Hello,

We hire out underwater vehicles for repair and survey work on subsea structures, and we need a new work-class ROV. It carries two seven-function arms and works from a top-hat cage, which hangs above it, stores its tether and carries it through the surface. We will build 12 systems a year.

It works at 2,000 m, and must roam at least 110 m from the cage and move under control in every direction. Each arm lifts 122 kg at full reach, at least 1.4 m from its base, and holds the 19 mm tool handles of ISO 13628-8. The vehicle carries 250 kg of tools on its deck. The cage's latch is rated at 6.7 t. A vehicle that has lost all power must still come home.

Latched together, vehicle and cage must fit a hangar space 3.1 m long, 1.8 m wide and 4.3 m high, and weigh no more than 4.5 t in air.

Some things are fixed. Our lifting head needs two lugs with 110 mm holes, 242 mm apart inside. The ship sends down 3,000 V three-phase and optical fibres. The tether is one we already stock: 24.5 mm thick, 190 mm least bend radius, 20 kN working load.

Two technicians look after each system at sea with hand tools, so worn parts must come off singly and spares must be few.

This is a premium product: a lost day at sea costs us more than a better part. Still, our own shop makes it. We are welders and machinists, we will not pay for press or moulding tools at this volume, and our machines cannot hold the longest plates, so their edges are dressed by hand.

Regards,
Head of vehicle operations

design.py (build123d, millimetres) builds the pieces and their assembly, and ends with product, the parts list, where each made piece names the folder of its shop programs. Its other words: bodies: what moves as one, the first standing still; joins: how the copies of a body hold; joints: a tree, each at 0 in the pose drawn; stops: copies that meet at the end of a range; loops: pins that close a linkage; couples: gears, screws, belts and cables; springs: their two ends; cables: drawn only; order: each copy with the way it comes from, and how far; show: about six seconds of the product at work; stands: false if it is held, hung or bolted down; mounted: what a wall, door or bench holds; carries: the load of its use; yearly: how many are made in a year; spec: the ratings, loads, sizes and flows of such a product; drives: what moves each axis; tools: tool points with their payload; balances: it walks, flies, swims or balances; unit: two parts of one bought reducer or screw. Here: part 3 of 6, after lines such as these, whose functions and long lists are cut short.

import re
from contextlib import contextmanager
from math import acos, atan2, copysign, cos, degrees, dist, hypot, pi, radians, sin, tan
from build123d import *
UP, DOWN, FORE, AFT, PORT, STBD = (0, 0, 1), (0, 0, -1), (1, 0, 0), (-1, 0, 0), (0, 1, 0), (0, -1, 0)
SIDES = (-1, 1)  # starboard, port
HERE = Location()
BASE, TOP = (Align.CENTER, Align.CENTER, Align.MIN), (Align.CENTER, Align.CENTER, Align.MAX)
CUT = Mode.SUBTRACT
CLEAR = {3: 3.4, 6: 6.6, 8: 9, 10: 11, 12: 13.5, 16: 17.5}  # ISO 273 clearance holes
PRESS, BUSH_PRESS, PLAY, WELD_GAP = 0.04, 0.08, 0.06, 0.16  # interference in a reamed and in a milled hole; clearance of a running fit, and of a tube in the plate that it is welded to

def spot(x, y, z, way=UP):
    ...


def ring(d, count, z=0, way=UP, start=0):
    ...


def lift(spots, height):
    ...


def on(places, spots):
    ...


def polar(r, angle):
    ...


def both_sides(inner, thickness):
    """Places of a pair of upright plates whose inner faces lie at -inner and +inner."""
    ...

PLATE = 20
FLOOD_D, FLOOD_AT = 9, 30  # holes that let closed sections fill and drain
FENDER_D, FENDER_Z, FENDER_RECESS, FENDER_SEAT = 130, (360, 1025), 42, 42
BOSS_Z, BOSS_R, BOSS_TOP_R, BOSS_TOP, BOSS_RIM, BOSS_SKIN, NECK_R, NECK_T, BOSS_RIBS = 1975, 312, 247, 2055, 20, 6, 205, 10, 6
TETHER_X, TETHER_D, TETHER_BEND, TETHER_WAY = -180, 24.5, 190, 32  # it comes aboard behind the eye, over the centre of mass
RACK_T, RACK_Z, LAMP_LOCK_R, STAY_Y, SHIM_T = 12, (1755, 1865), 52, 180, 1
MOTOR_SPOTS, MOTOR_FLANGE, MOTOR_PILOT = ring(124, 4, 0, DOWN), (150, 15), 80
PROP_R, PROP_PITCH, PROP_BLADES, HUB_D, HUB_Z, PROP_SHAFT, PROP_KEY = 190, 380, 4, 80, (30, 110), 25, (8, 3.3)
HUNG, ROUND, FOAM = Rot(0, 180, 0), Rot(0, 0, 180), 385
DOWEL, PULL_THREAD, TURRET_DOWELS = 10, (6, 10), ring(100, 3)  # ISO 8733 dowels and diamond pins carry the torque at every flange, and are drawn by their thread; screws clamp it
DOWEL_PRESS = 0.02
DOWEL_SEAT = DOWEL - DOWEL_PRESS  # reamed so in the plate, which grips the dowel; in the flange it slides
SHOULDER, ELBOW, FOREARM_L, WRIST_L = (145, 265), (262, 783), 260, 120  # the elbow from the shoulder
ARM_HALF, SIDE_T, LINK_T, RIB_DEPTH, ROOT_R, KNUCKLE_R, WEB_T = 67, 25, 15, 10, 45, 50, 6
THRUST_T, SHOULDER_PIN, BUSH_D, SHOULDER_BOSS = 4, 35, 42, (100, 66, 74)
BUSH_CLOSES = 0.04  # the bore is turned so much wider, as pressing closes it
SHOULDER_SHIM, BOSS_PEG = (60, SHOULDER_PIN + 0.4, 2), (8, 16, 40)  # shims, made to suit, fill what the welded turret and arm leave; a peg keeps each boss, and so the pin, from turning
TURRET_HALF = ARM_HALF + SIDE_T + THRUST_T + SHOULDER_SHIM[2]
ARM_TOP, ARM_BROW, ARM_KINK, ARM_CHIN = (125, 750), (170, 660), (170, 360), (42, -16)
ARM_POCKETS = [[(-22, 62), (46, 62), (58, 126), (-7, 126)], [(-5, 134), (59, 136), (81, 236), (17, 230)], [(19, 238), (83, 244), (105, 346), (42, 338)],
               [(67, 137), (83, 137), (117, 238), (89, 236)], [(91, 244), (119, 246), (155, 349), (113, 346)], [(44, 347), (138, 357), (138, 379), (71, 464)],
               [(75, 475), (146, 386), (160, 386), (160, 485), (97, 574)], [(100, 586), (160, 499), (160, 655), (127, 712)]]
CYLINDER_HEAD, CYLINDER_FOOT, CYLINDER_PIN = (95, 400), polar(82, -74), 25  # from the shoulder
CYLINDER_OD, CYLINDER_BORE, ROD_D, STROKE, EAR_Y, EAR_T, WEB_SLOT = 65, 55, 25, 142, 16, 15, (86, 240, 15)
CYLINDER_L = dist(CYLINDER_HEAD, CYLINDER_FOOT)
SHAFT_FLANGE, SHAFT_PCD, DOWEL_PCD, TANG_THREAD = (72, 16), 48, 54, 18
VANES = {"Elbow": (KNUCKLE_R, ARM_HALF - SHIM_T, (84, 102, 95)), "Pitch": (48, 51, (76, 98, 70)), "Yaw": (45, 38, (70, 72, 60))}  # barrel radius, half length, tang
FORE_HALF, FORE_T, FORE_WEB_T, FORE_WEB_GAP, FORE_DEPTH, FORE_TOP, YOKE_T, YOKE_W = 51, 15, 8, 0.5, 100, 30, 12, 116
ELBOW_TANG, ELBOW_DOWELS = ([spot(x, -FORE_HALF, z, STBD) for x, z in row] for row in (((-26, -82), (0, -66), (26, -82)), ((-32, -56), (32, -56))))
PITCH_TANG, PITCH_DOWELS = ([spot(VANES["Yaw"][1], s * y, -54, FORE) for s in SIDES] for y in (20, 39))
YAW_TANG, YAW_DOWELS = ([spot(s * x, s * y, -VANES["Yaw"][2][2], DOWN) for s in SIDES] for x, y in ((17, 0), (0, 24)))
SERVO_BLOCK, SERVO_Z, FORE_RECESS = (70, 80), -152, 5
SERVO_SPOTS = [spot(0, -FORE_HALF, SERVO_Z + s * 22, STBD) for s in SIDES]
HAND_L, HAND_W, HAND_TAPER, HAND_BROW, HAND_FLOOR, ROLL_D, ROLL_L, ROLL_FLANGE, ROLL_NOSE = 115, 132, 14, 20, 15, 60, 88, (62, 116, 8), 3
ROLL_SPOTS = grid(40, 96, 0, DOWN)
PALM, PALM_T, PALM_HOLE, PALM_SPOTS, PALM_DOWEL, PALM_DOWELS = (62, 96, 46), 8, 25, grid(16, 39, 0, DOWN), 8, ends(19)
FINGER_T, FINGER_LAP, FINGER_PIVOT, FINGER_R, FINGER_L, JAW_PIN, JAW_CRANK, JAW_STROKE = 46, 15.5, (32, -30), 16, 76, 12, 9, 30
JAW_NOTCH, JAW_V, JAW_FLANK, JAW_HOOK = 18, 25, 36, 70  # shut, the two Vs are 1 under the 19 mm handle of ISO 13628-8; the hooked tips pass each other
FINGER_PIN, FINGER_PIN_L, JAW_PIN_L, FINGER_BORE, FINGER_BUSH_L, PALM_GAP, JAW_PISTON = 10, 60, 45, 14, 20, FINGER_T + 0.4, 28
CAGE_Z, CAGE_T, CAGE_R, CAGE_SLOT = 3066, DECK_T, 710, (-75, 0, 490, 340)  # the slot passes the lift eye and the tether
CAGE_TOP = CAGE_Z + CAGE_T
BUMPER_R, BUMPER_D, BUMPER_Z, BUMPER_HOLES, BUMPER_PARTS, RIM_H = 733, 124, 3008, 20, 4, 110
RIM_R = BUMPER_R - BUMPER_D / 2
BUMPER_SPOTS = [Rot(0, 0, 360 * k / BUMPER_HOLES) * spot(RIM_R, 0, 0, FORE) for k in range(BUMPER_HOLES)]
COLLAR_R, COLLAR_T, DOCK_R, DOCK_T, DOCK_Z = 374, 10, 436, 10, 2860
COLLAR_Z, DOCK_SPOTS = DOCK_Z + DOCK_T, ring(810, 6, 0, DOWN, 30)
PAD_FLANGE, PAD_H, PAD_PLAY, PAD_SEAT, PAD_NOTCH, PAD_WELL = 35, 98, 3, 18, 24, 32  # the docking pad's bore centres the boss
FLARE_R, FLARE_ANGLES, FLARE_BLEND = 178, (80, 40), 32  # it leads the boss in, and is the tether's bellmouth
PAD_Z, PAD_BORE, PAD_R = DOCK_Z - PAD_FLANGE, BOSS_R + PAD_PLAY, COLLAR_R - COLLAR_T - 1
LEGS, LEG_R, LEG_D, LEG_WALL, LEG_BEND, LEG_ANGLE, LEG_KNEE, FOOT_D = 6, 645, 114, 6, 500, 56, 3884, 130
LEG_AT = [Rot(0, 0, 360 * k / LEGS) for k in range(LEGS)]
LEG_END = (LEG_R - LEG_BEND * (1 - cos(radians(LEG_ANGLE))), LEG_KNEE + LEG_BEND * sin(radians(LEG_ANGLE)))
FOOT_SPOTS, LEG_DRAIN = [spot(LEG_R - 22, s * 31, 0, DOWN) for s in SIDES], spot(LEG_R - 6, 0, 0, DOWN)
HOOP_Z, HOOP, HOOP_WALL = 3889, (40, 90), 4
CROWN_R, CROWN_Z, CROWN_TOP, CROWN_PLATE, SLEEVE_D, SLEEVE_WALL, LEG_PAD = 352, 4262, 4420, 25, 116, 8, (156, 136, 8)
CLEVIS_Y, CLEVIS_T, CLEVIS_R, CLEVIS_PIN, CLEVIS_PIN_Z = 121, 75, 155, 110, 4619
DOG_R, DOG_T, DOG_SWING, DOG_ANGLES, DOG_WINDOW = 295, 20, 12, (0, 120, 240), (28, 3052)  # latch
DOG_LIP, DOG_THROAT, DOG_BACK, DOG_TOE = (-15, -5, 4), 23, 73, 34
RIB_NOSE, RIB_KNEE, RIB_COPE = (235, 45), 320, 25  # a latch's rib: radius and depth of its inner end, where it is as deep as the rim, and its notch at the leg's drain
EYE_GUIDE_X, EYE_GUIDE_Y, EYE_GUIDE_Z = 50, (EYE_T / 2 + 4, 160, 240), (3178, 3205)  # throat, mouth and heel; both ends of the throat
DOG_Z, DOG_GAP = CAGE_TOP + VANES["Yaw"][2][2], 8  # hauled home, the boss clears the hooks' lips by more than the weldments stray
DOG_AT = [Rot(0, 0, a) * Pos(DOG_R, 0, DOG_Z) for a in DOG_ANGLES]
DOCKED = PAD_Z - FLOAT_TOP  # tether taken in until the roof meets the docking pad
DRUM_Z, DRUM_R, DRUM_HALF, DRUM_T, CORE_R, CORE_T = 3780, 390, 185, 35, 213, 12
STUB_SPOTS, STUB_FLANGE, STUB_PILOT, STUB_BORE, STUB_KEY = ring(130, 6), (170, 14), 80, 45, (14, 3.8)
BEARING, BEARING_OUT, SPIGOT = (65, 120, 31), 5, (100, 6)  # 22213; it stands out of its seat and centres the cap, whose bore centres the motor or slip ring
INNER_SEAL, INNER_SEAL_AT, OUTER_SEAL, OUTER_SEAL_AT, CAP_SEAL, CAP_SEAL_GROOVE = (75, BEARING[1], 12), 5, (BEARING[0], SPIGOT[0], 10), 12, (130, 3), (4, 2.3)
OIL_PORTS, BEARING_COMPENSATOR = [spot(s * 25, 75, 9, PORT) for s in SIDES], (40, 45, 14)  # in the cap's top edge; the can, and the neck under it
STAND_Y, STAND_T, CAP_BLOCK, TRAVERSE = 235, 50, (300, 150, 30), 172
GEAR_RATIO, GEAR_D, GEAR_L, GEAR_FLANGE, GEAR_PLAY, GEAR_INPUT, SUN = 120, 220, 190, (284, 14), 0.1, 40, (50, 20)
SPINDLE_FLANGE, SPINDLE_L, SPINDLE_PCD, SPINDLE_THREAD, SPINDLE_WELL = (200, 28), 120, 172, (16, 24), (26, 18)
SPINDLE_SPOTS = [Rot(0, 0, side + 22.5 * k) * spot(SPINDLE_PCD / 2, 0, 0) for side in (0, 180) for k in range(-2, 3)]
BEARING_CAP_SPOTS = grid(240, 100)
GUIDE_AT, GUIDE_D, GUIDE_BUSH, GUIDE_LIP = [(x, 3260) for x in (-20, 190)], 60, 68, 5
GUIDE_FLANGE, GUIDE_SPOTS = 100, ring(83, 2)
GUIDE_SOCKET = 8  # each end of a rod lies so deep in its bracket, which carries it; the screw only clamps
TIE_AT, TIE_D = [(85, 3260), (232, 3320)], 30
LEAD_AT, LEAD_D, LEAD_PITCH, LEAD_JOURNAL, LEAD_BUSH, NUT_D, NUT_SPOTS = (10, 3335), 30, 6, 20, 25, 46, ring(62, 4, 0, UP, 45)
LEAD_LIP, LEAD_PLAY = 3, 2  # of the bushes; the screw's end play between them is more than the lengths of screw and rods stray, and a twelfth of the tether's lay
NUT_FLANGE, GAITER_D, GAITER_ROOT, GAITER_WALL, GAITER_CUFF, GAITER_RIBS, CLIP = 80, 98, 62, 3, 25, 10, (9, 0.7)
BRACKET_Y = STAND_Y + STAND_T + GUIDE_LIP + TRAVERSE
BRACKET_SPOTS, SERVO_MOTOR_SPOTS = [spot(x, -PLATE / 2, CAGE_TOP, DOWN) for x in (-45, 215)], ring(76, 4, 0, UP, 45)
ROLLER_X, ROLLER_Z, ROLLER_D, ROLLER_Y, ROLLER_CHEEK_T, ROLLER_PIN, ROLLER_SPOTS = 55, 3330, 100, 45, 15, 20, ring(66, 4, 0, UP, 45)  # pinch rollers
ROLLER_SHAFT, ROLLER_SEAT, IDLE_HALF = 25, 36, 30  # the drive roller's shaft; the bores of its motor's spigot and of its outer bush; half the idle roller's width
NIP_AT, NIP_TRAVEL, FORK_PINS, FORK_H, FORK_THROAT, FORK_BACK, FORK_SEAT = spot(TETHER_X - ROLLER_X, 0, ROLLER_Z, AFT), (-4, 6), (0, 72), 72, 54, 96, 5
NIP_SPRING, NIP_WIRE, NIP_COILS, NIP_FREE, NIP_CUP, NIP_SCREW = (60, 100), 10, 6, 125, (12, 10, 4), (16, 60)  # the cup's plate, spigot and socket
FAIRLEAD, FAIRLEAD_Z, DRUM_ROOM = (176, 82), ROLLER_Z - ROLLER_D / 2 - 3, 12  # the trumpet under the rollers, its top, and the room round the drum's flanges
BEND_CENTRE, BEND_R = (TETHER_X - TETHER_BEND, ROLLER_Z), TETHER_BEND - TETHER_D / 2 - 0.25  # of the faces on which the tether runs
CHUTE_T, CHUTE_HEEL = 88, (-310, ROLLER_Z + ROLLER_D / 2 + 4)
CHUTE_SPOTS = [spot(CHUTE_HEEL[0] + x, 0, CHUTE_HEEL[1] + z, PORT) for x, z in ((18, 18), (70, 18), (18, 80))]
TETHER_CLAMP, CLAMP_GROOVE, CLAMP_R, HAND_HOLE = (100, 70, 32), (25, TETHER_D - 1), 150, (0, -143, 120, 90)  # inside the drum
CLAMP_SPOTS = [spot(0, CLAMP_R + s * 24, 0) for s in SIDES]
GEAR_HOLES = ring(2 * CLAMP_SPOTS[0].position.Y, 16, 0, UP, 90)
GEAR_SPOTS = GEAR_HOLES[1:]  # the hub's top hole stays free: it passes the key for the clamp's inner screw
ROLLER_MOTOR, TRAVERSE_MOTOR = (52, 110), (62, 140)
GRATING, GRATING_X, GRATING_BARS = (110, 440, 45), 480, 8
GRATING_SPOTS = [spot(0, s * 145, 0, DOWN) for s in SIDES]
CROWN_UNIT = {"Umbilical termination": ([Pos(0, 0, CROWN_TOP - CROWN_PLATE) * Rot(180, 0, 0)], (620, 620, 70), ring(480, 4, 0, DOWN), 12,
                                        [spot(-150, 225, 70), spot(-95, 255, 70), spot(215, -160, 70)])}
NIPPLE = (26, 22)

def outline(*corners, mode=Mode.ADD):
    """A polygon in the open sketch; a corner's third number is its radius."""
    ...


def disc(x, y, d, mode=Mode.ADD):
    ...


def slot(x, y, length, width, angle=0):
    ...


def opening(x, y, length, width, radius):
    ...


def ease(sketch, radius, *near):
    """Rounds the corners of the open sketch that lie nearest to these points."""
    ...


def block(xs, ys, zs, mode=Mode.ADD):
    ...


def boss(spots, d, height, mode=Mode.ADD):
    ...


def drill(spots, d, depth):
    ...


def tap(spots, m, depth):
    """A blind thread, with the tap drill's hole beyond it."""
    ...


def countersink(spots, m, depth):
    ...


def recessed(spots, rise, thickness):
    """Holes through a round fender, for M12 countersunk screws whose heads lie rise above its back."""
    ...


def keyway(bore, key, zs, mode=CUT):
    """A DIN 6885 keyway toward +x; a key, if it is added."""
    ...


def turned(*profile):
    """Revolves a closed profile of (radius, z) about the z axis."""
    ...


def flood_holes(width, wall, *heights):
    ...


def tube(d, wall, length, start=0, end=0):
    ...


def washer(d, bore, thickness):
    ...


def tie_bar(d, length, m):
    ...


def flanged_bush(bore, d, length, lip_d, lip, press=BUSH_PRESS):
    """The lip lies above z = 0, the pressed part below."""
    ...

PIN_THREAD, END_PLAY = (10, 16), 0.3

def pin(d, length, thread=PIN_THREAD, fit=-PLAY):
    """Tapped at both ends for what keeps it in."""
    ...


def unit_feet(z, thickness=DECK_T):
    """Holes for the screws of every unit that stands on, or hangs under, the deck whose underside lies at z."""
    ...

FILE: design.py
BOSS_ROOT, BOSS_SOCKET, BOSS_SEAT, BOSS_RECESS, BOSS_Y = 20, 25, 56, 20, TURRET_HALF + PLATE + SHOULDER_SHIM[2]
SHOULDER_PIN_L, SHOULDER_PIN_THREAD = 2 * (BOSS_Y + BOSS_SOCKET), (12, 28)  # it bottoms in both bosses, so their screws cannot draw the cheeks in
PEG_SPOT = spot(0, -BOSS_PEG[2], 0, DOWN)


def make_shoulder_pin():
    return pin(SHOULDER_PIN, SHOULDER_PIN_L, SHOULDER_PIN_THREAD)


def make_shoulder_boss():
    root, tip, length = SHOULDER_BOSS
    with BuildPart() as part:
        turned((SHOULDER_PIN / 2 + 1, 0), (root / 2, 0), (root / 2, BOSS_ROOT), (tip / 2, length), (BOSS_RECESS / 2, length), (BOSS_RECESS / 2, BOSS_SEAT),
               (CLEAR[12] / 2, BOSS_SEAT), (CLEAR[12] / 2, BOSS_SOCKET), (SHOULDER_PIN / 2, BOSS_SOCKET), (SHOULDER_PIN / 2, 1))
        drill([PEG_SPOT], BOSS_PEG[0], BOSS_PEG[1] / 2 + 3)
    return part.part


def make_shoulder_bush():
    return flanged_bush(SHOULDER_PIN + BUSH_CLOSES, BUSH_D, SIDE_T, 60, THRUST_T - 0.1)


def shaft_spots(half):
    """The holes in the starboard flange of a vane actuator, whose axis is y."""
    return on(spot(0, -half, 0, STBD), ring(SHAFT_PCD, 4, 0, UP, 45))


def shaft_dowels(half, count=2):
    return on(spot(0, -half, 0, STBD), ring(DOWEL_PCD, count))


def turned_round(spots):
    return spots + on(Rot(0, 0, 180), spots)


def make_upper_arm_right():
    """The starboard side plate, with its ribs and the elbow link; its inner face is y = 0."""
    with BuildPart() as part:
        with BuildSketch(Plane.XZ) as body:
            outline(polar(ROOT_R, 167), ARM_CHIN, ARM_KINK, ARM_BROW, ARM_TOP)
            Circle(ROOT_R)
        extrude(amount=SIDE_T)
        with BuildSketch(Plane.XZ) as link:
            add(body.sketch_local)
            slope = 26
            upper, lower = (Vector(ELBOW) + Vector(polar(KNUCKLE_R, slope + 90 * s)) for s in (1, -1))
            run = Vector(polar(1, slope))
            outline((ARM_BROW[0], ARM_BROW[1] - 30), tuple(lower - run * ((lower.X - ARM_BROW[0]) / run.X))[:2], tuple(lower)[:2], tuple(upper)[:2], tuple(upper - run * 118)[:2], ARM_TOP)
            disc(*ELBOW, 2 * KNUCKLE_R)
            ease(link, 11, (ARM_BROW[0], 682))
        extrude(amount=LINK_T)
        with BuildSketch(Plane.XZ.offset(SIDE_T)):
            for pocket in ARM_POCKETS:
                outline(*[(*corner, 5.5) for corner in pocket])
        extrude(amount=-RIB_DEPTH, mode=CUT)
        drill([spot(0, 0, 0, PORT)], BUSH_D, SIDE_T)
        drill([spot(CYLINDER_HEAD[0], 0, CYLINDER_HEAD[1], PORT)], CYLINDER_PIN, SIDE_T)
        countersink(on(Pos(ELBOW[0], 0, ELBOW[1]), shaft_spots(LINK_T)), 10, LINK_T)
        drill(on(Pos(ELBOW[0], 0, ELBOW[1]), shaft_dowels(LINK_T, 4)), DOWEL_SEAT, LINK_T)
    return part.part


def make_upper_arm_left():
    with BuildPart() as part:
        add(mirror(make_upper_arm_right(), Plane.XZ, mode=Mode.PRIVATE))
    return part.part


def make_elbow_shim():
    """Laminated stock, peeled until it fills what the welded fork leaves"""
    with BuildPart() as part:
        boss([spot(0, 0, 0, STBD)], SHAFT_FLANGE[0], SHIM_T)
        drill(shaft_spots(SHIM_T) + shaft_dowels(SHIM_T, 4), CLEAR[10], SHIM_T)
    return part.part


WEB_ANGLE, WEB_BEND, WEB_FOOT = degrees(atan2(ARM_KINK[0] - ARM_CHIN[0], ARM_KINK[1] - ARM_CHIN[1])), 10, 360
WEB_HEAD = ARM_BROW[1] - ARM_KINK[1]


def make_front_web():
    """About the kink of its outer face. The cylinder's rod passes through its slot."""
    down = Vector(-sin(radians(WEB_ANGLE)), -cos(radians(WEB_ANGLE)))
    inward = Vector(down.Y, -down.X) * WEB_T
    with BuildPart() as part:
        with BuildSketch(Plane.XZ):
            outline((0, WEB_HEAD), (0, 0, WEB_BEND + WEB_T), tuple(down * WEB_FOOT)[:2], tuple(down * WEB_FOOT + inward)[:2],
                    (-WEB_T, WEB_T * tan(radians(WEB_ANGLE / 2)), WEB_BEND), (-WEB_T, WEB_HEAD))
        extrude(amount=ARM_HALF, both=True)
        with BuildSketch(Plane((0, 0, 0), x_dir=(down.X, 0, down.Y), z_dir=(inward.X, 0, inward.Y))):
            with Locations((WEB_FOOT, 0)):
                RectangleRounded(2 * WEB_SLOT[1], WEB_SLOT[0], WEB_SLOT[2])
        extrude(amount=WEB_T, mode=CUT)
    return part.part


BACK_WEB_L, BACK_WEB_HOLE = 660, (70, 90, 70)
BACK_LEAN = degrees(atan2(ARM_TOP[0] - polar(ROOT_R, 167)[0], ARM_TOP[1] - polar(ROOT_R, 167)[1]))
BACK_WEB_AT = Pos(polar(ROOT_R, 167)[0], 0, polar(ROOT_R, 167)[1]) * Rot(0, BACK_LEAN, 0) * Pos(0, 0, 60)


def make_back_web():
    with BuildPart() as part:
        with BuildSketch(Plane.YZ):
            Rectangle(2 * ARM_HALF, BACK_WEB_L, align=(Align.CENTER, Align.MIN))
            opening(0, BACK_WEB_HOLE[0], BACK_WEB_HOLE[1] + 20, BACK_WEB_HOLE[2], 20)
        extrude(amount=WEB_T)
    return part.part


BARREL = (50, 217, 237)  # both ends of the bore, and the gland's face, from the head pin
CYLINDER_PORTS = [spot(0, y, -140, DOWN) for y in (41, 54)]
HEAD_PIN_L, FOOT_PIN_L = 2 * (ARM_HALF + SIDE_T - RIB_DEPTH) + END_PLAY, 2 * (EAR_Y + EAR_T) + END_PLAY


def make_cylinder_barrel():
    with BuildPart() as part:
        boss([spot(0, 0, -BARREL[2])], CYLINDER_OD, BARREL[2] - 40)
        boss([spot(0, 0, -40)], 34, 40)
        block((-10, 10), (20, 62), (CYLINDER_PORTS[0].position.Z, -BARREL[0]))
        boss([spot(0, 1 - ARM_HALF, 0, PORT)], 42, 2 * ARM_HALF - 2)
        drill([spot(0, ARM_HALF, 0, PORT)], CYLINDER_PIN + 0.1, 2 * ARM_HALF)
        drill([spot(0, 0, -BARREL[0])], CYLINDER_BORE, BARREL[1] - BARREL[0])
        drill([spot(0, 0, -BARREL[1])], ROD_D + 0.1, 30)
    return part.part


def make_cylinder_rod():
    with BuildPart() as part:
        boss([spot(0, 0, -BARREL[1])], CYLINDER_BORE - 0.1, BARREL[1] - BARREL[0] - STROKE)
        boss([spot(0, 0, -CYLINDER_L)], ROD_D, CYLINDER_L - BARREL[1])
        boss([spot(0, 0.2 - EAR_Y, -CYLINDER_L, PORT)], 46, 2 * EAR_Y - 0.4)
        drill([spot(0, EAR_Y, -CYLINDER_L, PORT)], CYLINDER_PIN + 0.1, 2 * EAR_Y)
    return part.part


def make_cylinder_head_pin():
    return pin(CYLINDER_PIN, HEAD_PIN_L, fit=PRESS)


def make_cylinder_foot_pin():
    return pin(CYLINDER_PIN, FOOT_PIN_L, fit=PRESS)


def vane_case(kind, spots, ports=(), nipple=NIPPLE):
    """A vane actuator's case: a barrel about y, and a tang toward -z."""
    radius, half, (depth, width, length) = VANES[kind]
    with BuildPart() as part:
        boss([spot(0, 1 - half, 0, PORT)], 2 * radius, 2 * half - 2)
        block((-depth / 2, depth / 2), (-min(width / 2, half - 1), min(width / 2, half - 1)), (-length, 0))
        drill([spot(0, half, 0, PORT)], 36.1, 2 * half)
        drill([spot(0, s * half, 0, (0, s, 0)) for s in SIDES], SHAFT_FLANGE[0] + 0.2, SHAFT_FLANGE[1] + 0.1)
        drill(spots, 10, TANG_THREAD)
        for port in ports:
            boss([port], *nipple)
    return part.part


def vane_shaft(kind, ports=()):
    half = VANES[kind][1]
    with BuildPart() as part:
        boss([spot(0, -half, 0, PORT)], 36, 2 * half)
        boss([spot(0, s * half, 0, (0, -s, 0)) for s in SIDES], *SHAFT_FLANGE)
        drill(turned_round(shaft_spots(half)), 10, SHAFT_FLANGE[1] - 0.4)
        drill(turned_round(shaft_dowels(half, 4)), DOWEL, SHAFT_FLANGE[1])
        for port in ports:
            boss([port], *MICRO_PORT)
    return part.part


def make_forearm_side():
    """About the elbow, as the starboard one lies."""
    half = FORE_DEPTH / 2
    with BuildPart() as part:
        with BuildSketch(Plane.XZ.offset(FORE_HALF)):
            outline((-half, -FORE_TOP), (-half, -FOREARM_L), (half, -FOREARM_L), (half, -FORE_TOP))
            disc(0, -FOREARM_L, FORE_DEPTH)
            Circle(KNUCKLE_R + 1, mode=CUT)
        extrude(amount=FORE_T)
        with BuildSketch(Plane.XZ.offset(FORE_HALF + FORE_T)):
            with Locations((0, SERVO_Z)):
                SlotOverall(110, 50, rotation=90)
        extrude(amount=-FORE_RECESS, mode=CUT)
        countersink(lift(ELBOW_TANG + on(Pos(0, 0, -FOREARM_L), shaft_spots(FORE_HALF)), FORE_T), 10, FORE_T)
        drill(lift(ELBOW_DOWELS + on(Pos(0, 0, -FOREARM_L), shaft_dowels(FORE_HALF)), FORE_T), DOWEL_SEAT, FORE_T)
        countersink(lift(SERVO_SPOTS, FORE_T - FORE_RECESS), 6, FORE_T - FORE_RECESS)
    return part.part


def make_forearm_web():
    """Welded to the starboard side only; the port side is screwed on last, so that nothing has to enter a fork."""
    with BuildPart() as part:
        block((FORE_DEPTH / 2 - FORE_WEB_T, FORE_DEPTH / 2), (-FORE_HALF, FORE_HALF - FORE_WEB_GAP), (52 - FOREARM_L, -FORE_TOP))
    return part.part


# Each of the wrist's eight microbore hoses and three resolver leads has a port of its own at both ends, and a loop above the servo block's ledge
MICRO_PORT, MICRO_HOSE, MICRO_LEAD, SERVO_LEDGE, LOOP_W, LOOP_TOP = (9, 10), 5, 4, (-63, SERVO_Z - 20, SERVO_Z - 8), 32, -70
SERVO_PORTS, SERVO_INLET = [spot(-46 if k % 2 else -57, 7 * (k - 5), SERVO_LEDGE[2]) for k in range(11)], spot(-55, 43, SERVO_LEDGE[1], DOWN)
PITCH_PORTS = [spot(-VANES["Yaw"][1], 0, z, AFT) for z in (-39, -51, -63)]  # on the pitch actuator's tang
YAW_PORTS = on(spot(0, VANES["Yaw"][1], 0, PORT), [spot(x, y, 0) for x, y in ((-4, -6), (7, 0), (-4, 6))])  # in the end of the yaw actuator's shaft
ROLL_PAD, YOKE_SLOT, YOKE_HOLE, HAND_SLOT, HAND_SLOT_DEPTH = ((-36, -20), (-18, 18), (52, ROLL_L)), 20, 30, 40, 30
ROLL_PORTS = [spot(ROLL_PAD[0][0], 6 * (k - 2), 63 if k % 2 else 79, AFT) for k in range(5)]


def make_servo_block():
    with BuildPart() as part:
        with Locations((0, 0, SERVO_Z)):
            Box(SERVO_BLOCK[0], 2 * FORE_HALF, SERVO_BLOCK[1])
        drill(turned_round(SERVO_SPOTS), 6, 14)
        block((SERVO_LEDGE[0], -SERVO_BLOCK[0] / 2), (-FORE_HALF, FORE_HALF), SERVO_LEDGE[1:])
        boss(SERVO_PORTS, *MICRO_PORT)
        boss([SERVO_INLET], 14, MICRO_PORT[1])
    return part.part


YAW_AT = Pos(0, 0, -WRIST_L) * Rot(0, 0, 90)  # from the pitch axis
WRIST_SPOTS = lift(PITCH_TANG + on(YAW_AT, shaft_spots(VANES["Yaw"][1])), YOKE_T)


def yoke_plate():
    """About the pitch axis, as the front one lies."""
    half = VANES["Yaw"][1]
    with BuildPart() as part:
        with BuildSketch(Plane.YZ.offset(half)):
            edge = [(FORE_HALF - 1, -32), (FORE_HALF - 1, -52), (YOKE_W / 2, -60), (YOKE_W / 2, -WRIST_L)]
            outline(*edge, *[(-y, z) for y, z in edge[::-1]])
            disc(0, -WRIST_L, YOKE_W)
        extrude(amount=YOKE_T)
        drill(lift(PITCH_DOWELS + on(YAW_AT, shaft_dowels(half)), YOKE_T), DOWEL_SEAT, YOKE_T)
    return part.part


def make_wrist_yoke():
    with BuildPart() as part:
        add(yoke_plate())
        countersink(WRIST_SPOTS, 10, YOKE_T)
    return part.part


def make_rear_yoke():
    """It is open over the ports of both actuators, with room for the hose ends and their spanner"""
    with BuildPart() as part:
        add(yoke_plate())
        drill(WRIST_SPOTS, CLEAR[10], YOKE_T)
        with BuildSketch(Plane.YZ.offset(VANES["Yaw"][1])):
            with Locations((0, PITCH_PORTS[0].position.Z)):
                SlotCenterToCenter(2 * (PITCH_PORTS[0].position - PITCH_PORTS[-1].position).Z, YOKE_SLOT, rotation=90)
            disc(0, -WRIST_L, YOKE_HOLE)
        extrude(amount=YOKE_T, mode=CUT)
    return part.part


HAND_AT = Pos(0, 0, -WRIST_L - VANES["Yaw"][2][2])  # the housing's top face, from the pitch axis
HAND_SPOTS, HAND_DOWELS = (on(HAND_AT.inverse() * YAW_AT, spots) for spots in (YAW_TANG, YAW_DOWELS))


def make_hand_housing():
    half = FORE_DEPTH / 2
    with BuildPart() as part:
        with BuildSketch(Plane.XZ):
            outline((-half, 0), (-half, -HAND_L), (half - HAND_TAPER, -HAND_L), (half, -HAND_BROW), (half, 0))
        extrude(amount=HAND_W / 2, both=True)
        drill([spot(0, 0, -HAND_L, DOWN)], ROLL_D, HAND_L - HAND_FLOOR)
        drill(lift(HAND_SPOTS, HAND_FLOOR), CLEAR[10], HAND_FLOOR)
        drill(lift(HAND_DOWELS, HAND_FLOOR), DOWEL_SEAT, HAND_FLOOR)
        tap(on(Pos(0, 0, -HAND_L), ROLL_SPOTS), 6, 14)
        with BuildSketch(Plane.YZ.offset(-half)):  # open to the end, for the roll motor's pad of ports
            with Locations((0, -HAND_L)):
                RectangleRounded(HAND_SLOT, 2 * (HAND_L - HAND_BROW), 8)
        extrude(amount=HAND_SLOT_DEPTH, mode=CUT)
    return part.part


PLUNGER_D, TONGUE = 18, (14, 20)
PALM_Z = -ROLL_FLANGE[2] - ROLL_NOSE  # from the hand housing's end face, as the roll motor is drawn
JAW_PIN_Z = FINGER_PIVOT[1] + JAW_CRANK  # from the palm's back


def make_roll_case():
    with BuildPart() as part:
        boss([HERE], ROLL_D - 0.1, ROLL_L)
        Box(*ROLL_FLANGE, align=TOP)
        block(*ROLL_PAD)
        boss(ROLL_PORTS, *MICRO_PORT)
        countersink(lift(ROLL_SPOTS, ROLL_FLANGE[2]), 6, ROLL_FLANGE[2])
        drill([spot(0, 0, -ROLL_FLANGE[2], DOWN)], 54.1, 80)
    return part.part


def make_roll_shaft():
    with BuildPart() as part:
        boss([spot(0, 0, PALM_Z)], 54, 80 + ROLL_NOSE)
        drill([spot(0, 0, PALM_Z, DOWN)], PLUNGER_D + 0.1, 30)
        drill([spot(0, 0, PALM_Z + 30, DOWN)], JAW_PISTON, 12 + JAW_STROKE)
        drill(on(Pos(0, 0, PALM_Z), PALM_SPOTS), 6, 12)
        drill(on(Pos(0, 0, PALM_Z), PALM_DOWELS), PALM_DOWEL, 10)
    return part.part


def make_jaw_piston():
    """From the palm's back."""
    with BuildPart() as part:
        boss([spot(0, 0, 30 + JAW_STROKE)], JAW_PISTON - 0.1, 12)
        boss([spot(0, 0, -1)], PLUNGER_D, 31 + JAW_STROKE)
        with BuildSketch(Plane.YZ):
            outline((-TONGUE[1] / 2, JAW_PIN_Z), (TONGUE[1] / 2, JAW_PIN_Z), (TONGUE[1] / 2, -1), (-TONGUE[1] / 2, -1))
            disc(0, JAW_PIN_Z, TONGUE[1])
            disc(0, JAW_PIN_Z, JAW_PIN - DOWEL_PRESS, CUT)
        extrude(amount=TONGUE[0] / 2, both=True)
    return part.part


def make_palm():
    depth, width, height = PALM
    with BuildPart() as part:
        with BuildSketch(Plane.YZ):
            outline((-width / 2, 0), (-width / 2, -height, FINGER_R), (width / 2, -height, FINGER_R), (width / 2, 0))
        extrude(amount=depth / 2, both=True)
        block((-PALM_GAP / 2, PALM_GAP / 2), (-width, width), (-height, -PALM_T), CUT)
        drill([HERE], PALM_HOLE, PALM_T)
        drill(lift(PALM_DOWELS, PALM_T), PALM_DOWEL, PALM_T)
        countersink(lift(PALM_SPOTS, PALM_T), 6, PALM_T)
        drill([spot(depth / 2, s * FINGER_PIVOT[0], FINGER_PIVOT[1], FORE) for s in SIDES], FINGER_PIN, depth)
        drill([spot(depth / 2, 0, JAW_PIN_Z, FORE)], JAW_PIN + 0.5, depth)
    return part.part


FINGER_CORNER, FINGER_TIP_T, LEVER_L, LEVER_R, LEVER_SLOT = 6.2, FINGER_T / 2 - 0.25, 36.5, 11, (31.8, 38.6)


def make_finger():
    """About its pivot, with the other finger toward -y. Its V grips a tool's handle; its tip, half as thick, closes round larger work."""
    reach, crank = FINGER_PIVOT[0], degrees(atan2(JAW_CRANK, -FINGER_PIVOT[0]))
    radius, belly = FINGER_R + reach, FINGER_R + reach - FINGER_L
    depth = JAW_NOTCH / 2 / cos(radians(JAW_V))
    apex, rise = (depth - reach, belly), (depth - 1) / tan(radians(JAW_V))
    brow, chin = (1 - reach, belly + rise), (1 - reach, belly - rise)
    knee = Vector(-reach, belly) + Vector(polar(JAW_NOTCH / 2, -JAW_V)) + Vector(polar(JAW_FLANK, -90 - JAW_V))
    hook, end = knee + Vector(polar(reach, -90 - JAW_HOOK)), Vector(polar(LEVER_L, crank))

    def jaw(*lower):
        with BuildSketch() as sketch:
            disc(-reach, belly, 2 * radius)
            outline((-reach, belly), (FINGER_R, belly), (FINGER_R, 0), (-reach, 0))
            outline((0, 0), (0, brow[1]), brow, (*apex, FINGER_CORNER), *lower, (radius, -2 * radius), (radius, 0), mode=Mode.INTERSECT)
            Circle(FINGER_R)
        return sketch.sketch

    with BuildPart() as part:
        with BuildSketch(Plane.YZ.offset(-FINGER_T / 2)) as root:
            add(jaw(chin, (radius, chin[1] - radius * 0.8)))
            ease(root, FINGER_CORNER, (-13, brow[1]))
        extrude(amount=FINGER_T)
        with BuildSketch(Plane.YZ.offset(-FINGER_T / 2)) as tip:
            add(jaw((knee.X, knee.Y, FINGER_CORNER), (hook.X, hook.Y), (hook.X, -2 * radius)))
            ease(tip, 1.5, (hook.X, hook.Y))
        extrude(amount=FINGER_TIP_T)
        with BuildSketch(Plane.YZ.offset(-FINGER_T / 2)):
            side = crank - degrees(acos((FINGER_R - LEVER_R) / LEVER_L))
            outline((0, 0), polar(FINGER_R, side), tuple(end + Vector(polar(LEVER_R, side)))[:2], tuple(end + Vector(polar(LEVER_R, 225)))[:2], (*brow, FINGER_CORNER), apex)
            disc(end.X, end.Y, 2 * LEVER_R)
            with Locations(polar(sum(LEVER_SLOT) / 2, crank)):
                SlotCenterToCenter(LEVER_SLOT[1] - LEVER_SLOT[0], JAW_PIN + 0.2, rotation=crank, mode=CUT)
        extrude(amount=FINGER_LAP)
        drill([spot(FINGER_T / 2, 0, 0, FORE)], FINGER_BORE, FINGER_T)
    return part.part


def make_finger_bush():
    return washer(FINGER_BORE + PRESS, FINGER_PIN + PLAY, FINGER_BUSH_L)


# ---------------------------------------------------------------- cage: base and dome are steel weldments

DOG_Y, DOG_PORT, DOG_SPOTS = VANES["Yaw"][1], spot(VANES["Yaw"][2][0] / 2, 0, -38, FORE), YAW_DOWELS
DOG_SEAT, DOG_SIDES = BOSS_Z + DOCKED - DOG_GAP - DOG_Z, [s * (DOG_Y + DOG_T / 2) for s in SIDES]


def make_cage_deck():
    with BuildPart() as part:
        with BuildSketch():
            Circle(CAGE_R)
            slot(*CAGE_SLOT)
            for angle in DOG_ANGLES:
                with Locations(Rot(0, 0, angle)):
                    with Locations(*[(DOG_R + 20, y) for y in DOG_SIDES]):
                        RectangleRounded(106, DOG_T + 8, 5, mode=CUT)
            for x, y, length in ((-470, 0, 180), (0, 560, 280)):  # drains
                slot(x, y, length, 40)
        extrude(amount=CAGE_T)
        unit_feet(CAGE_Z)
        drill(on(LEG_AT, [*FOOT_SPOTS, LEG_DRAIN]), CLEAR[16], CAGE_T)
        drill(lift(on(Pos(0, 0, -CAGE_Z), on(DOG_AT, DOG_SPOTS)), CAGE_T), CLEAR[10], CAGE_T)
        drill(lift(on(Pos(0, 0, -CAGE_Z), on(both_sides(BRACKET_Y, PLATE), BRACKET_SPOTS)), CAGE_T), CLEAR[12], CAGE_T)
        drill(on(Pos(GRATING_X, 0, 0), GRATING_SPOTS), CLEAR[12], CAGE_T)
    return part.part


def make_cage_rim():
    with BuildPart() as part:
        add(tube(2 * RIM_R, PLATE, RIM_H))
        drill(lift(on(Pos(0, 0, BUMPER_Z - CAGE_Z + RIM_H), BUMPER_SPOTS), 1), 12, PLATE + 2)
    return part.part


def make_latch_rib():
    """Under the deck, between a latch's hooks; it takes their pull to the collar, and on to the rim under a leg"""
    (inner, nose), outer = RIB_NOSE, RIM_R - PLATE - WELD_GAP
    with BuildPart() as part:
        with BuildSketch(Plane.XZ):
            outline((inner, 0), (inner, -nose), (RIB_KNEE, -RIM_H, 60), (outer, -RIM_H), (outer, 0))
            disc(outer, 0, 2 * RIB_COPE, CUT)
        extrude(amount=PLATE / 2, both=True)
    return part.part


def make_eye_guide():
    """Four of these horns turn the rising lift eye fore and aft, and key the latched vehicle to 4 degrees, so that the tether's restrictor never meets the fairlead"""
    (throat, mouth, heel), (low, high) = EYE_GUIDE_Y, EYE_GUIDE_Z
    with BuildPart() as part:
        with BuildSketch(Plane.YZ):
            outline((mouth, CAGE_TOP), (heel, CAGE_TOP), (heel, CAGE_TOP + 25, 20), (mouth - 40, high, 40), (throat, high, 5), (throat, low, 20))
        extrude(amount=PLATE / 2, both=True)
    return part.part


COLLAR_MIDDLE, COLLAR_H = COLLAR_R - COLLAR_T / 2, CAGE_Z - COLLAR_Z
COLLAR_WINDOWS = [(a + degrees(atan2(y, COLLAR_MIDDLE)), DOG_WINDOW[0], 0, DOG_WINDOW[1] - COLLAR_Z) for a in DOG_ANGLES for y in DOG_SIDES]  # angle, width, bottom and top
COLLAR_WINDOWS += [(a, PLATE + 0.6, COLLAR_H - RIM_H - WELD_GAP, COLLAR_H) for a in DOG_ANGLES]


def windows(radius, thickness, *sizes):
    """Cuts the openings that a rolled ring has in the flat."""
    for angle, width, low, high in sizes:
        arc = degrees(width / (radius - thickness / 2))
        with Locations(Pos(0, 0, low) * Rot(0, 0, angle - arc / 2)):
            add(Solid.make_cylinder(radius + 5, high - low, angle=arc), mode=CUT)


def make_collar():
    with BuildPart() as part:
        add(tube(2 * COLLAR_R, COLLAR_T, COLLAR_H))
        windows(COLLAR_R, COLLAR_T, *COLLAR_WINDOWS)
    return part.part

def make_docking_ring():
    with BuildPart() as part:
        add(tube(2 * DOCK_R, DOCK_R - COLLAR_R + COLLAR_T, DOCK_T))
        drill(DOCK_SPOTS, 10, DOCK_T)
    return part.part


FLARE_CENTRE = Vector(PAD_BORE + FLARE_BLEND, FLARE_R * sin(radians(FLARE_ANGLES[0]))) + Vector(polar(FLARE_R - FLARE_BLEND, FLARE_ANGLES[1])[0], 0)
BLEND_CENTRE = FLARE_CENTRE - Vector(polar(FLARE_R - FLARE_BLEND, FLARE_ANGLES[1]))


def flare(angle):
    """Radius and height of the docking pad's face, where it leans so far from the bore."""
    centre, radius = (FLARE_CENTRE, FLARE_R) if angle >= FLARE_ANGLES[1] else (BLEND_CENTRE, FLARE_BLEND)
    return tuple(centre - Vector(polar(radius, angle)))[:2]


PAD_ARC = 360 / len(DOG_ANGLES) - 0.2
PAD_SPOTS = [s for s in DOCK_SPOTS if abs(degrees(atan2(s.position.Y, s.position.X))) < PAD_ARC / 2]


def make_docking_pad():
    """One segment for each latch, so that a worn one comes off with the tether in place."""
    mouth, blend = FLARE_ANGLES
    with BuildPart() as part:
        with BuildSketch(Plane.XZ.rotated((0, 0, -PAD_ARC / 2))):
            with BuildLine():
                ThreePointArc(flare(mouth), flare((mouth + blend) / 2), flare(blend))
                ThreePointArc(flare(blend), flare(blend / 2), flare(0))
                Polyline(flare(0), (PAD_BORE, PAD_H), (PAD_R, PAD_H), (PAD_R, PAD_FLANGE), (DOCK_R, PAD_FLANGE), (DOCK_R, 0), flare(mouth))
            make_face()
        revolve(axis=Axis.Z, revolution_arc=PAD_ARC)
        with Locations(*[(COLLAR_R, y, COLLAR_Z - PAD_Z) for y in DOG_SIDES]):
            Box(COLLAR_R / 2, PAD_NOTCH, PAD_H, align=BASE, mode=CUT)
        drill(PAD_SPOTS, CLEAR[10], PAD_FLANGE)
        drill(PAD_SPOTS, PAD_WELL, PAD_FLANGE - PAD_SEAT)
    return part.part


BUMPER_ARC = 360 / BUMPER_PARTS - 0.2


def make_bumper():
    """One segment, from its end at +x."""
    count = BUMPER_HOLES // BUMPER_PARTS
    with BuildPart() as part:
        with BuildSketch(Plane.XZ):
            disc(BUMPER_R, 0, BUMPER_D)
        revolve(axis=Axis.Z, revolution_arc=BUMPER_ARC)
        recessed(on(Rot(0, 0, BUMPER_ARC / 2 - (count - 1) * 180 / BUMPER_HOLES), BUMPER_SPOTS[:count]), FENDER_SEAT, BUMPER_D)
    return part.part


def make_leg_foot():
    with BuildPart() as part:
        with BuildSketch():
            disc(LEG_R, 0, FOOT_D)
        extrude(amount=PLATE)
        drill([LEG_DRAIN], CLEAR[16], PLATE)
        drill(FOOT_SPOTS, 16, PLATE)
    return part.part


def make_leg():
    with BuildPart() as part:
        with BuildLine(Plane.XZ):
            upright = Line((LEG_R, CAGE_TOP + PLATE), (LEG_R, LEG_KNEE))
            JernArc(upright @ 1, upright % 1, LEG_BEND, LEG_ANGLE)
        with BuildSketch(Plane.XY.offset(CAGE_TOP + PLATE)):
            disc(LEG_R, 0, LEG_D)
            disc(LEG_R, 0, LEG_D - 2 * LEG_WALL, CUT)
        sweep()
    return part.part


SLEEVE_L = (LEG_END[0] - CROWN_R - LEG_PAD[2]) / sin(radians(LEG_ANGLE))
LEG_PAD_Z = LEG_END[1] + SLEEVE_L * cos(radians(LEG_ANGLE))


def make_leg_pad():
    """Hollowed to the crown ring, and flat for the sleeve's mitre."""
    length, width, thickness = LEG_PAD
    with BuildPart() as part:
        with BuildSketch(Plane.YZ.offset(CROWN_R + thickness)):
            SlotOverall(length, width, rotation=90)
        extrude(amount=-2 * thickness)
        Cylinder(CROWN_R, length, mode=CUT)
    return part.part


def make_leg_sleeve():
    with BuildPart() as part:
        add(tube(SLEEVE_D, SLEEVE_WALL, SLEEVE_L, 0, 90 - LEG_ANGLE))
        flood_holes(SLEEVE_D, SLEEVE_WALL, 2 * FLOOD_D)
    return part.part


HOOP_R = LEG_R + LEG_D / 2 + HOOP[0] / 2


def make_hoop():
    with BuildPart() as part:
        with BuildSketch(Plane.XZ):
            with Locations((HOOP_R, 0)):
                RectangleRounded(*HOOP, 2 * HOOP_WALL)
                RectangleRounded(HOOP[0] - 2 * HOOP_WALL, HOOP[1] - 2 * HOOP_WALL, HOOP_WALL, mode=CUT)
        revolve(axis=Axis.Z)
        drill([spot(0, s * HOOP_R, -HOOP[1] / 2, DOWN) for s in SIDES], 9, HOOP_WALL)  # flooding holes
    return part.part


def make_crown_ring():
    return tube(2 * CROWN_R, PLATE, CROWN_TOP - CROWN_Z)


def make_crown_plate():
    with BuildPart() as part:
        with BuildSketch():
            Circle(CROWN_R - PLATE)
            Circle(40, mode=CUT)  # the umbilical's way
        extrude(amount=-CROWN_PLATE)
        drill(on(Rot(180, 0, 0), CROWN_UNIT["Umbilical termination"][2]), CLEAR[12], CROWN_PLATE)
    return part.part


def make_clevis_cheek():
    height = CLEVIS_PIN_Z - CROWN_TOP
    with BuildPart() as part:
        with BuildSketch(Plane.XZ):
            outline((-CLEVIS_R, 0), (CLEVIS_R, 0), (CLEVIS_R, height), (-CLEVIS_R, height))
            disc(0, height, 2 * CLEVIS_R)
            disc(0, height, CLEVIS_PIN, CUT)
        extrude(amount=CLEVIS_T)
    return part.part


BEACON_Z, BEACON_AT = 3665, (LEG_R - 35, -115)  # the beacon and its clamp are the ship's, as they must match its acoustic system
BEACON_SPOTS = [spot(LEG_R + x, y, PLATE) for x, y in ((-55, -72), (58, -125), (62, 60))]


def make_beacon_bracket():
    with BuildPart() as part:
        with BuildSketch():
            outline((LEG_R - 75, -150, 10), (LEG_R + 80, -150, 10), (LEG_R + 80, 80, 10), (LEG_R - 75, 80, 10))
            disc(LEG_R, 0, LEG_D + WELD_GAP, CUT)
            disc(*BEACON_AT, 40, CUT)
        extrude(amount=PLATE)
        drill(BEACON_SPOTS, 12, PLATE)
    return part.part


GRATING_PITCH, GRATING_GAP, GRATING_WEB = 58, 24, 8
GRATING_GAPS = [GRATING_PITCH * (k + 1 - GRATING_BARS / 2) for k in range(GRATING_BARS - 1)]


def make_grating():
    with BuildPart() as part:
        Box(*GRATING, align=BASE)
        for y in GRATING_GAPS:
            block((-GRATING[0], GRATING[0]), (y - GRATING_GAP / 2, y + GRATING_GAP / 2), (GRATING_WEB, GRATING[2]), CUT)
        tap(GRATING_SPOTS, 12, 28)
    return part.part


def make_latch_hook():
    """About its pivot, x outward. The boss bears outboard of the pivot, so the load pulls the hook shut; the lip then lies in the boss's groove, and the hook cannot open."""
    (tip, heel, lip), seat, sole = DOG_LIP, DOG_SEAT, DOG_SEAT - DOG_TOE
    with BuildPart() as part:
        with BuildSketch(Plane.XZ) as sketch:
            outline((-22, -20), (-8, -115, 60), (DOG_THROAT, -190, 40), (DOG_THROAT, seat, 8), (heel, seat), (heel, seat + lip), (tip, seat + lip, 2), (tip, seat - 8),
                    (DOG_THROAT + 2, sole), (DOG_BACK, sole, 12), (DOG_BACK, -165, 30), (36, -95, 60), (36, 0), (0, 0))
            Circle(41)
            ease(sketch, 12, (-20, -36), (36, -20))
        extrude(amount=DOG_T / 2, both=True)
        drill(shaft_spots(DOG_T / 2), CLEAR[10], DOG_T)
        drill(shaft_dowels(DOG_T / 2), DOWEL_SEAT, DOG_T)
    return part.part


def upright(x, y, z, way):
    """A place on a plate that stands across y; its own y points up."""
    return Location(Plane((x, y, z), x_dir=(-way[1], 0, 0), z_dir=way))


def across(points, y, way):
    return [upright(x, y, z, way) for x, z in points]


CHEEK_FOOT, CHEEK_NOSE, CHEEK_TOP = (-520, -345), TETHER_X + ROLLER_X + 47, 3600


def make_roller_cheek():
    """It stands behind the deck's slot, and reaches over it under the drum."""
    aft, fore = CHEEK_FOOT
    with BuildPart() as part:
        with BuildSketch(Plane.XZ) as sketch:
            outline((aft, CAGE_TOP), (fore, CAGE_TOP), (fore, FAIRLEAD_Z, 60), (CHEEK_NOSE, FAIRLEAD_Z, 10), (CHEEK_NOSE, CHEEK_TOP), (aft, CHEEK_TOP, 70))
            disc(0, DRUM_Z, 2 * (DRUM_R + DRUM_ROOM), CUT)
            ease(sketch, 10, (CHEEK_NOSE, DRUM_Z - DRUM_R))
            ease(sketch, 40, (fore, CHEEK_TOP))
            for x in FORK_PINS:
                slot(NIP_AT.position.X - x - sum(NIP_TRAVEL) / 2, ROLLER_Z, ROLLER_PIN + NIP_TRAVEL[1] - NIP_TRAVEL[0], ROLLER_PIN + 0.2)
        extrude(amount=ROLLER_CHEEK_T)
        drill([spot(TETHER_X + ROLLER_X, 0, ROLLER_Z, PORT)], ROLLER_SEAT, ROLLER_CHEEK_T)
        drill(on(upright(TETHER_X + ROLLER_X, 0, ROLLER_Z, PORT), ROLLER_SPOTS), 8, ROLLER_CHEEK_T)
        drill(CHUTE_SPOTS, CLEAR[8], ROLLER_CHEEK_T)
    return part.part


def trumpet(z):
    """Radius of the fairlead's bore, so far from its top."""
    return TETHER_BEND - (BEND_R**2 - (ROLLER_Z - FAIRLEAD_Z - z) ** 2) ** 0.5


def make_fairlead():
    """Whichever way the vehicle swims, the tether leaves the rollers on its least radius."""
    d, height = FAIRLEAD
    with BuildPart() as part:
        with BuildSketch(Plane.XZ):
            outline((0, 0), (d / 2, 0), (d / 2, -height), (0, -height))
            disc(TETHER_BEND, ROLLER_Z - FAIRLEAD_Z, 2 * BEND_R, Mode.INTERSECT)
        revolve(axis=Axis.Z)
    return part.part


def make_chute():
    """Leads the tether from any layer of the drum into the rollers, on its least radius. All of it lies outside the drum's flanges."""
    with BuildPart() as part:
        with BuildSketch(Plane.XZ) as sketch:
            disc(*BEND_CENTRE, 2 * BEND_R)
            with Locations(CHUTE_HEEL):
                Rectangle(BEND_R, BEND_R, align=Align.MIN, mode=Mode.INTERSECT)
            fillet(sketch.vertices(), 5)
        extrude(amount=CHUTE_T)
        tap(CHUTE_SPOTS, 8, 27)
    return part.part


def roller(bore, half, keyed):
    root = ROLLER_X - TETHER_D / 2 + 1
    with BuildPart() as part:
        with BuildSketch(Plane.XZ):
            outline((bore / 2, -half), (ROLLER_D / 2, -half), (ROLLER_D / 2, half), (bore / 2, half))
            disc(root + 13, 0, 26, CUT)
        revolve(axis=Axis.Z)
        if keyed:
            keyway(bore, PROP_KEY, (-half, half))
    return part.part


def make_drive_roller():
    return roller(ROLLER_SHAFT, ROLLER_Y - 0.5, True)


def make_idle_roller():
    return roller(ROLLER_PIN + 0.15, IDLE_HALF, False)


def make_roller_fork():
    """It slides between the cheeks on its two pins, of which the front one carries the idle roller."""
    half, nose = ROLLER_Y - 1, -ROLLER_PIN - 2
    with BuildPart() as part:
        block((-FORK_H / 2, FORK_H / 2), (-half, half), (nose, FORK_BACK))
        block((-FORK_H, FORK_H), (-IDLE_HALF - 0.5, IDLE_HALF + 0.5), (nose, FORK_THROAT), CUT)
        drill([spot(0, half, z, PORT) for z in FORK_PINS], ROLLER_PIN, 2 * half)
        drill([spot(0, 0, FORK_BACK)], NIP_SPRING[0] + 1, FORK_SEAT)
    return part.part


def make_nip_spring():
    return tube(NIP_SPRING[0], NIP_WIRE, NIP_SPRING[1])


def make_spring_cup():
    """z = 0 is the spring's seat; the tip of the screw that loads the spring lies in its socket."""
    (plate, spigot, socket), r, inner, tip = NIP_CUP, NIP_SPRING[0] / 2, NIP_SPRING[0] / 2 - NIP_WIRE - 0.5, NIP_SCREW[0] / 2 + 0.25
    with BuildPart() as part:
        turned((0, -spigot), (inner - 1, -spigot), (inner, 1 - spigot), (inner, 0), (r, 0), (r, plate), (tip, plate), (tip, plate - socket), (0, plate - socket))
    return part.part


def make_spring_bridge():
    with BuildPart() as part:
        Box(FORK_H, 2 * ROLLER_Y, PLATE, align=TOP)
        drill([HERE], NIP_SCREW[0], PLATE)
    return part.part


def make_roller_bush():
    return flanged_bush(ROLLER_SHAFT + BUSH_CLOSES, ROLLER_SEAT, ROLLER_CHEEK_T, 46, 3, PRESS)


ROLLER_PIN_L = 2 * (ROLLER_Y + ROLLER_CHEEK_T) + END_PLAY


def make_roller_pin():
    return pin(ROLLER_PIN, ROLLER_PIN_L)


def shaft_seat(d, depth, way=DOWN):
    """The bore of a bought unit's case, with the room for the collar that keeps its shaft in."""
    drill([spot(0, 0, 0, way)], d + 0.1, depth)
    drill(lift([spot(0, 0, 0, way)], 10.1 - depth), d + 10.2, 10.1)


def shaft_collar(d, depth, way=DOWN):
    boss(lift([spot(0, 0, 0, way)], -depth), d + 10, 10)


def small_motor(d, length, spots, shaft):
    """Its flange's face is z = 0, and its body stands above."""
    with BuildPart() as part:
        boss([HERE], 2 * hypot(*tuple(spots[0].position)[:2]) + 18, 10)
        boss([HERE], d, length)
        boss([spot(0, 0, length)], *NIPPLE)
        drill(lift(spots, 10), CLEAR[8], 10)
        shaft_seat(shaft, 50)
    return part.part


def make_roller_motor():
    with BuildPart() as part:
        add(small_motor(*ROLLER_MOTOR, ROLLER_SPOTS, 30))
        add(Pos(0, 0, -5) * washer(ROLLER_SEAT - PLAY, 30.1, 5))
    return part.part


def make_roller_motor_shaft():
    with BuildPart() as part:
        boss([spot(0, 0, -10)], 30, 60)
        shaft_collar(30, 50)
        boss([spot(0, 0, 0, DOWN)], ROLLER_SHAFT - 0.02, 2 * (ROLLER_Y + ROLLER_CHEEK_T) + 3)
        keyway(ROLLER_SHAFT, PROP_KEY, (-90, -25), Mode.ADD)
    return part.part


def winch_bracket(side):
    (aft, fore), low, high = (s.position.X + k * 30 for s, k in zip(BRACKET_SPOTS, SIDES)), GUIDE_AT[1][1] + 42, LEAD_AT[1] + 55
    with BuildPart() as part:
        with BuildSketch(Plane.XZ):
            outline((aft, CAGE_TOP), (fore, CAGE_TOP), (fore, low, 30), (115, low, 40), (LEAD_AT[0] + 55, high, 30), (aft, high, 30))
            opening(100, 3200, 95, 160, 25)
        extrude(amount=PLATE)
        drill(across(GUIDE_AT, 0, PORT), CLEAR[16], PLATE)
        drill(across(GUIDE_AT, -PLATE if side > 0 else 0, (0, -side, 0)), GUIDE_D, GUIDE_SOCKET)
        drill(across([LEAD_AT], 0, PORT), LEAD_BUSH, PLATE)
        drill(on(across([LEAD_AT], 0, PORT), SERVO_MOTOR_SPOTS), 8, PLATE)
        tap(BRACKET_SPOTS, 12, 26)
    return part.part


def make_winch_bracket():
    return winch_bracket(-1)


def make_traverse_bracket():
    """The port one, which carries the traverse motor."""
    return winch_bracket(1)


def make_guide_rod():
    return tie_bar(GUIDE_D - PLAY, 2 * (BRACKET_Y + GUIDE_SOCKET), 16)


def make_guide_bush():
    with BuildPart() as part:
        add(flanged_bush(GUIDE_D, GUIDE_BUSH, STAND_T, GUIDE_FLANGE, GUIDE_LIP, -PLAY))
        countersink(lift(GUIDE_SPOTS, GUIDE_LIP), 6, GUIDE_LIP)
    return part.part


def make_tie_bar():
    return tie_bar(TIE_D, 2 * STAND_Y, 12)


def make_lead_bush():
    return flanged_bush(LEAD_JOURNAL, LEAD_BUSH, PLATE - 1, 36, LEAD_LIP, PRESS)


def make_lead_screw():
    with BuildPart() as part:
        Cylinder(LEAD_D / 2, 2 * (BRACKET_Y - LEAD_LIP) - LEAD_PLAY)
        boss([spot(0, 0, -BRACKET_Y - PLATE + 2)], LEAD_JOURNAL - PLAY, 2 * (BRACKET_Y + PLATE) + 27)
        block((7, 12), (-12, 12), (BRACKET_Y + PLATE - 1, BRACKET_Y + PLATE + 40), CUT)
    return part.part


def make_lead_nut():
    with BuildPart() as part:
        boss([HERE], NUT_FLANGE, 12)
        boss([spot(0, 0, 0, DOWN)], NUT_D - 0.1, 45)
        drill([spot(0, 0, 12)], LEAD_D + 0.2, 60)
        drill(lift(NUT_SPOTS, 12), CLEAR[8], 12)
    return part.part


def make_gaiter():
    """Keeps silt off the lead screw between the stands; its cuff is clamped on the nut's flange."""
    length, cuff, crest, root = 2 * STAND_Y, NUT_FLANGE / 2, GAITER_D / 2 - GAITER_WALL, GAITER_ROOT / 2 - GAITER_WALL
    pitch = (length - 2 * GAITER_CUFF) / GAITER_RIBS
    ribs = [(r, GAITER_CUFF + (k + share) * pitch) for k in range(GAITER_RIBS) for r, share in ((crest, 0.3), (crest, 0.7), (root, 1))]
    inner = [(cuff, 0), (cuff, GAITER_CUFF), *ribs[:-1], (cuff, length - GAITER_CUFF), (cuff, length)]
    with BuildPart() as part:
        turned(*inner, *[(r + GAITER_WALL, z) for r, z in inner[::-1]])
    return part.part


def make_hose_clip():
    """Drawn tight, 0.3 into the cuff."""
    return tube(NUT_FLANGE + 2 * (GAITER_WALL - 0.3 + CLIP[1]), CLIP[1], CLIP[0])


def make_traverse_motor():
    return small_motor(*TRAVERSE_MOTOR, SERVO_MOTOR_SPOTS, 36)


def make_traverse_motor_shaft():
    with BuildPart() as part:
        boss([spot(0, 0, 2)], 36, 48)
        shaft_collar(36, 50)
        with BuildSketch():
            Circle(LEAD_JOURNAL / 2)
            outline((7.02, -12), (12, -12), (12, 12), (7.02, 12), mode=CUT)
        extrude(amount=32, mode=CUT)
    return part.part


def stand_plate():
    """Its aft edge passes the rollers' motor."""
    head, (aft, sole), fore = CAP_BLOCK[0] / 2, (v - GUIDE_FLANGE / 2 - 1 for v in GUIDE_AT[0]), TIE_AT[1][0] + 20
    with BuildPart() as part:
        with BuildSketch(Plane.XZ):
            outline((aft, sole, 30), (fore, sole, 30), (fore, 3370, 30), (head, 3470, 40), (head, DRUM_Z + 85, 20), (-head, DRUM_Z + 85, 20), (-head, 3620, 40), (aft, 3420, 40))
            outline((-10, 3420, 30), (95, 3420, 30), (95, 3660, 30), (-95, 3660, 30), mode=CUT)
        extrude(amount=STAND_T)
        drill([spot(0, 0, DRUM_Z, PORT)], BEARING[1], STAND_T)
        drill(across(GUIDE_AT, 0, PORT), GUIDE_BUSH, STAND_T)
        drill(across(TIE_AT, 0, PORT), CLEAR[12], STAND_T)
        drill(across([LEAD_AT], 0, PORT), NUT_D, STAND_T)
        drill(on(upright(0, 0, DRUM_Z, PORT), BEARING_CAP_SPOTS), 12, STAND_T)
    return part.part


def make_stand():
    with BuildPart() as part:
        add(stand_plate())
        tap(on(across(GUIDE_AT, 0, PORT), GUIDE_SPOTS), 6, 14)
    return part.part


def make_drive_stand():
    """It carries the lead nut and the gear's spindle, whose screws lie under the cap"""
    screws = on(upright(0, -STAND_T, DRUM_Z, STBD), SPINDLE_SPOTS)
    with BuildPart() as part:
        add(stand_plate())
        tap(on(across(GUIDE_AT, -STAND_T, STBD), GUIDE_SPOTS), 6, 14)
        tap(on(across([LEAD_AT], 0, PORT), NUT_SPOTS), 8, 20)
        drill(screws, *SPINDLE_WELL)
        drill(screws, CLEAR[16], STAND_T)
    return part.part


CAP_RECESS = (BEARING[1] + PLAY, BEARING_OUT + 0.5)


def seal_groove():
    return tube(CAP_SEAL[0] + CAP_SEAL[1] + CAP_SEAL_GROOVE[0], *CAP_SEAL_GROOVE)


def make_bearing_cap():
    with BuildPart() as part:
        with BuildSketch():
            RectangleRounded(*CAP_BLOCK[:2], 12)
            Circle(SPIGOT[0] / 2, mode=CUT)
        extrude(amount=CAP_BLOCK[2])
        drill([spot(0, 0, 0, DOWN)], *CAP_RECESS)
        add(seal_groove(), mode=CUT)
        drill(OIL_PORTS, 8, 12)
        drill(OIL_PORTS, 6.8, 38)
        drill(lift(BEARING_CAP_SPOTS, CAP_BLOCK[2]), CLEAR[12], CAP_BLOCK[2])
        tap(on(Pos(0, 0, CAP_BLOCK[2]) * HUNG, MOTOR_SPOTS), 10, 17.5)
    return part.part


def shaft_seal(shaft, d, width):
    """Its case is pressed into the bore; its lip faces +z."""
    r, lip = (d + BUSH_PRESS) / 2, shaft / 2
    with BuildPart() as part:
        turned((lip + 1.5, 0), (r, 0), (r, width), (r - 3, width), (r - 3, 3), (lip + 5, 3), (lip + 5, width - 1), (lip + 1.5, width - 1), (lip, width - 3), (lip + 1.5, width - 6))
    return part.part


def make_bearing_compensator():
    """The bearing's 0.12 L of oil shrink by 0.008 L from a hot deck to 2,000 m."""
    d, height, neck = BEARING_COMPENSATOR
    with BuildPart() as part:
        turned((0, -10), (4, -10), (4, 0), (7, 0), (7, neck), (d / 2, neck), (d / 2, neck + height - 3), (d / 2 - 3, neck + height), (0, neck + height))
    return part.part


def make_drum_flange():
    with BuildPart() as part:
        with BuildSketch():
            Circle(DRUM_R)
            Circle(STUB_PILOT / 2, mode=CUT)
            opening(*HAND_HOLE, 20)
        extrude(amount=-DRUM_T)
        drill(STUB_SPOTS, 10, DRUM_T)
        countersink(CLAMP_SPOTS, 10, DRUM_T)
    return part.part


def make_drive_flange():
    """The gear's hub fills its bore"""
    with BuildPart() as part:
        with BuildSketch():
            Circle(DRUM_R)
            Circle(GEAR_D / 2, mode=CUT)
        extrude(amount=-DRUM_T)
        drill(GEAR_SPOTS, 12, DRUM_T)
        countersink(CLAMP_SPOTS, 10, DRUM_T)
    return part.part


# The gear's three parts are drawn from the drum flange's outer face, z outboard.
SPINDLE_FACE = STAND_Y - DRUM_HALF - DRUM_T
SPINDLE_TIP, MOTOR_SHAFT_L = SPINDLE_FACE + STAND_T + BEARING_OUT, 65


def make_gear_hub():
    (d, t), r = GEAR_FLANGE, (GEAR_D - GEAR_PLAY) / 2
    with BuildPart() as part:
        turned((0, t), (d / 2, t), (d / 2, 0), (r, 0), (r, -DRUM_T), (r - 1, -DRUM_T - 3), (r - 1, 8 - GEAR_L), (r - 9, -GEAR_L), (0, -GEAR_L))
        drill([spot(0, 0, SPINDLE_FACE)], SPINDLE_FLANGE[0] + 1, SPINDLE_FLANGE[1] + 0.5)
        shaft_seat(BEARING[1], SPINDLE_L, UP)
        drill([spot(0, 0, -SPINDLE_L)], SUN[0] + 1, SUN[1] + 0.2)
        countersink(lift(GEAR_HOLES, t), 12, t)
    return part.part
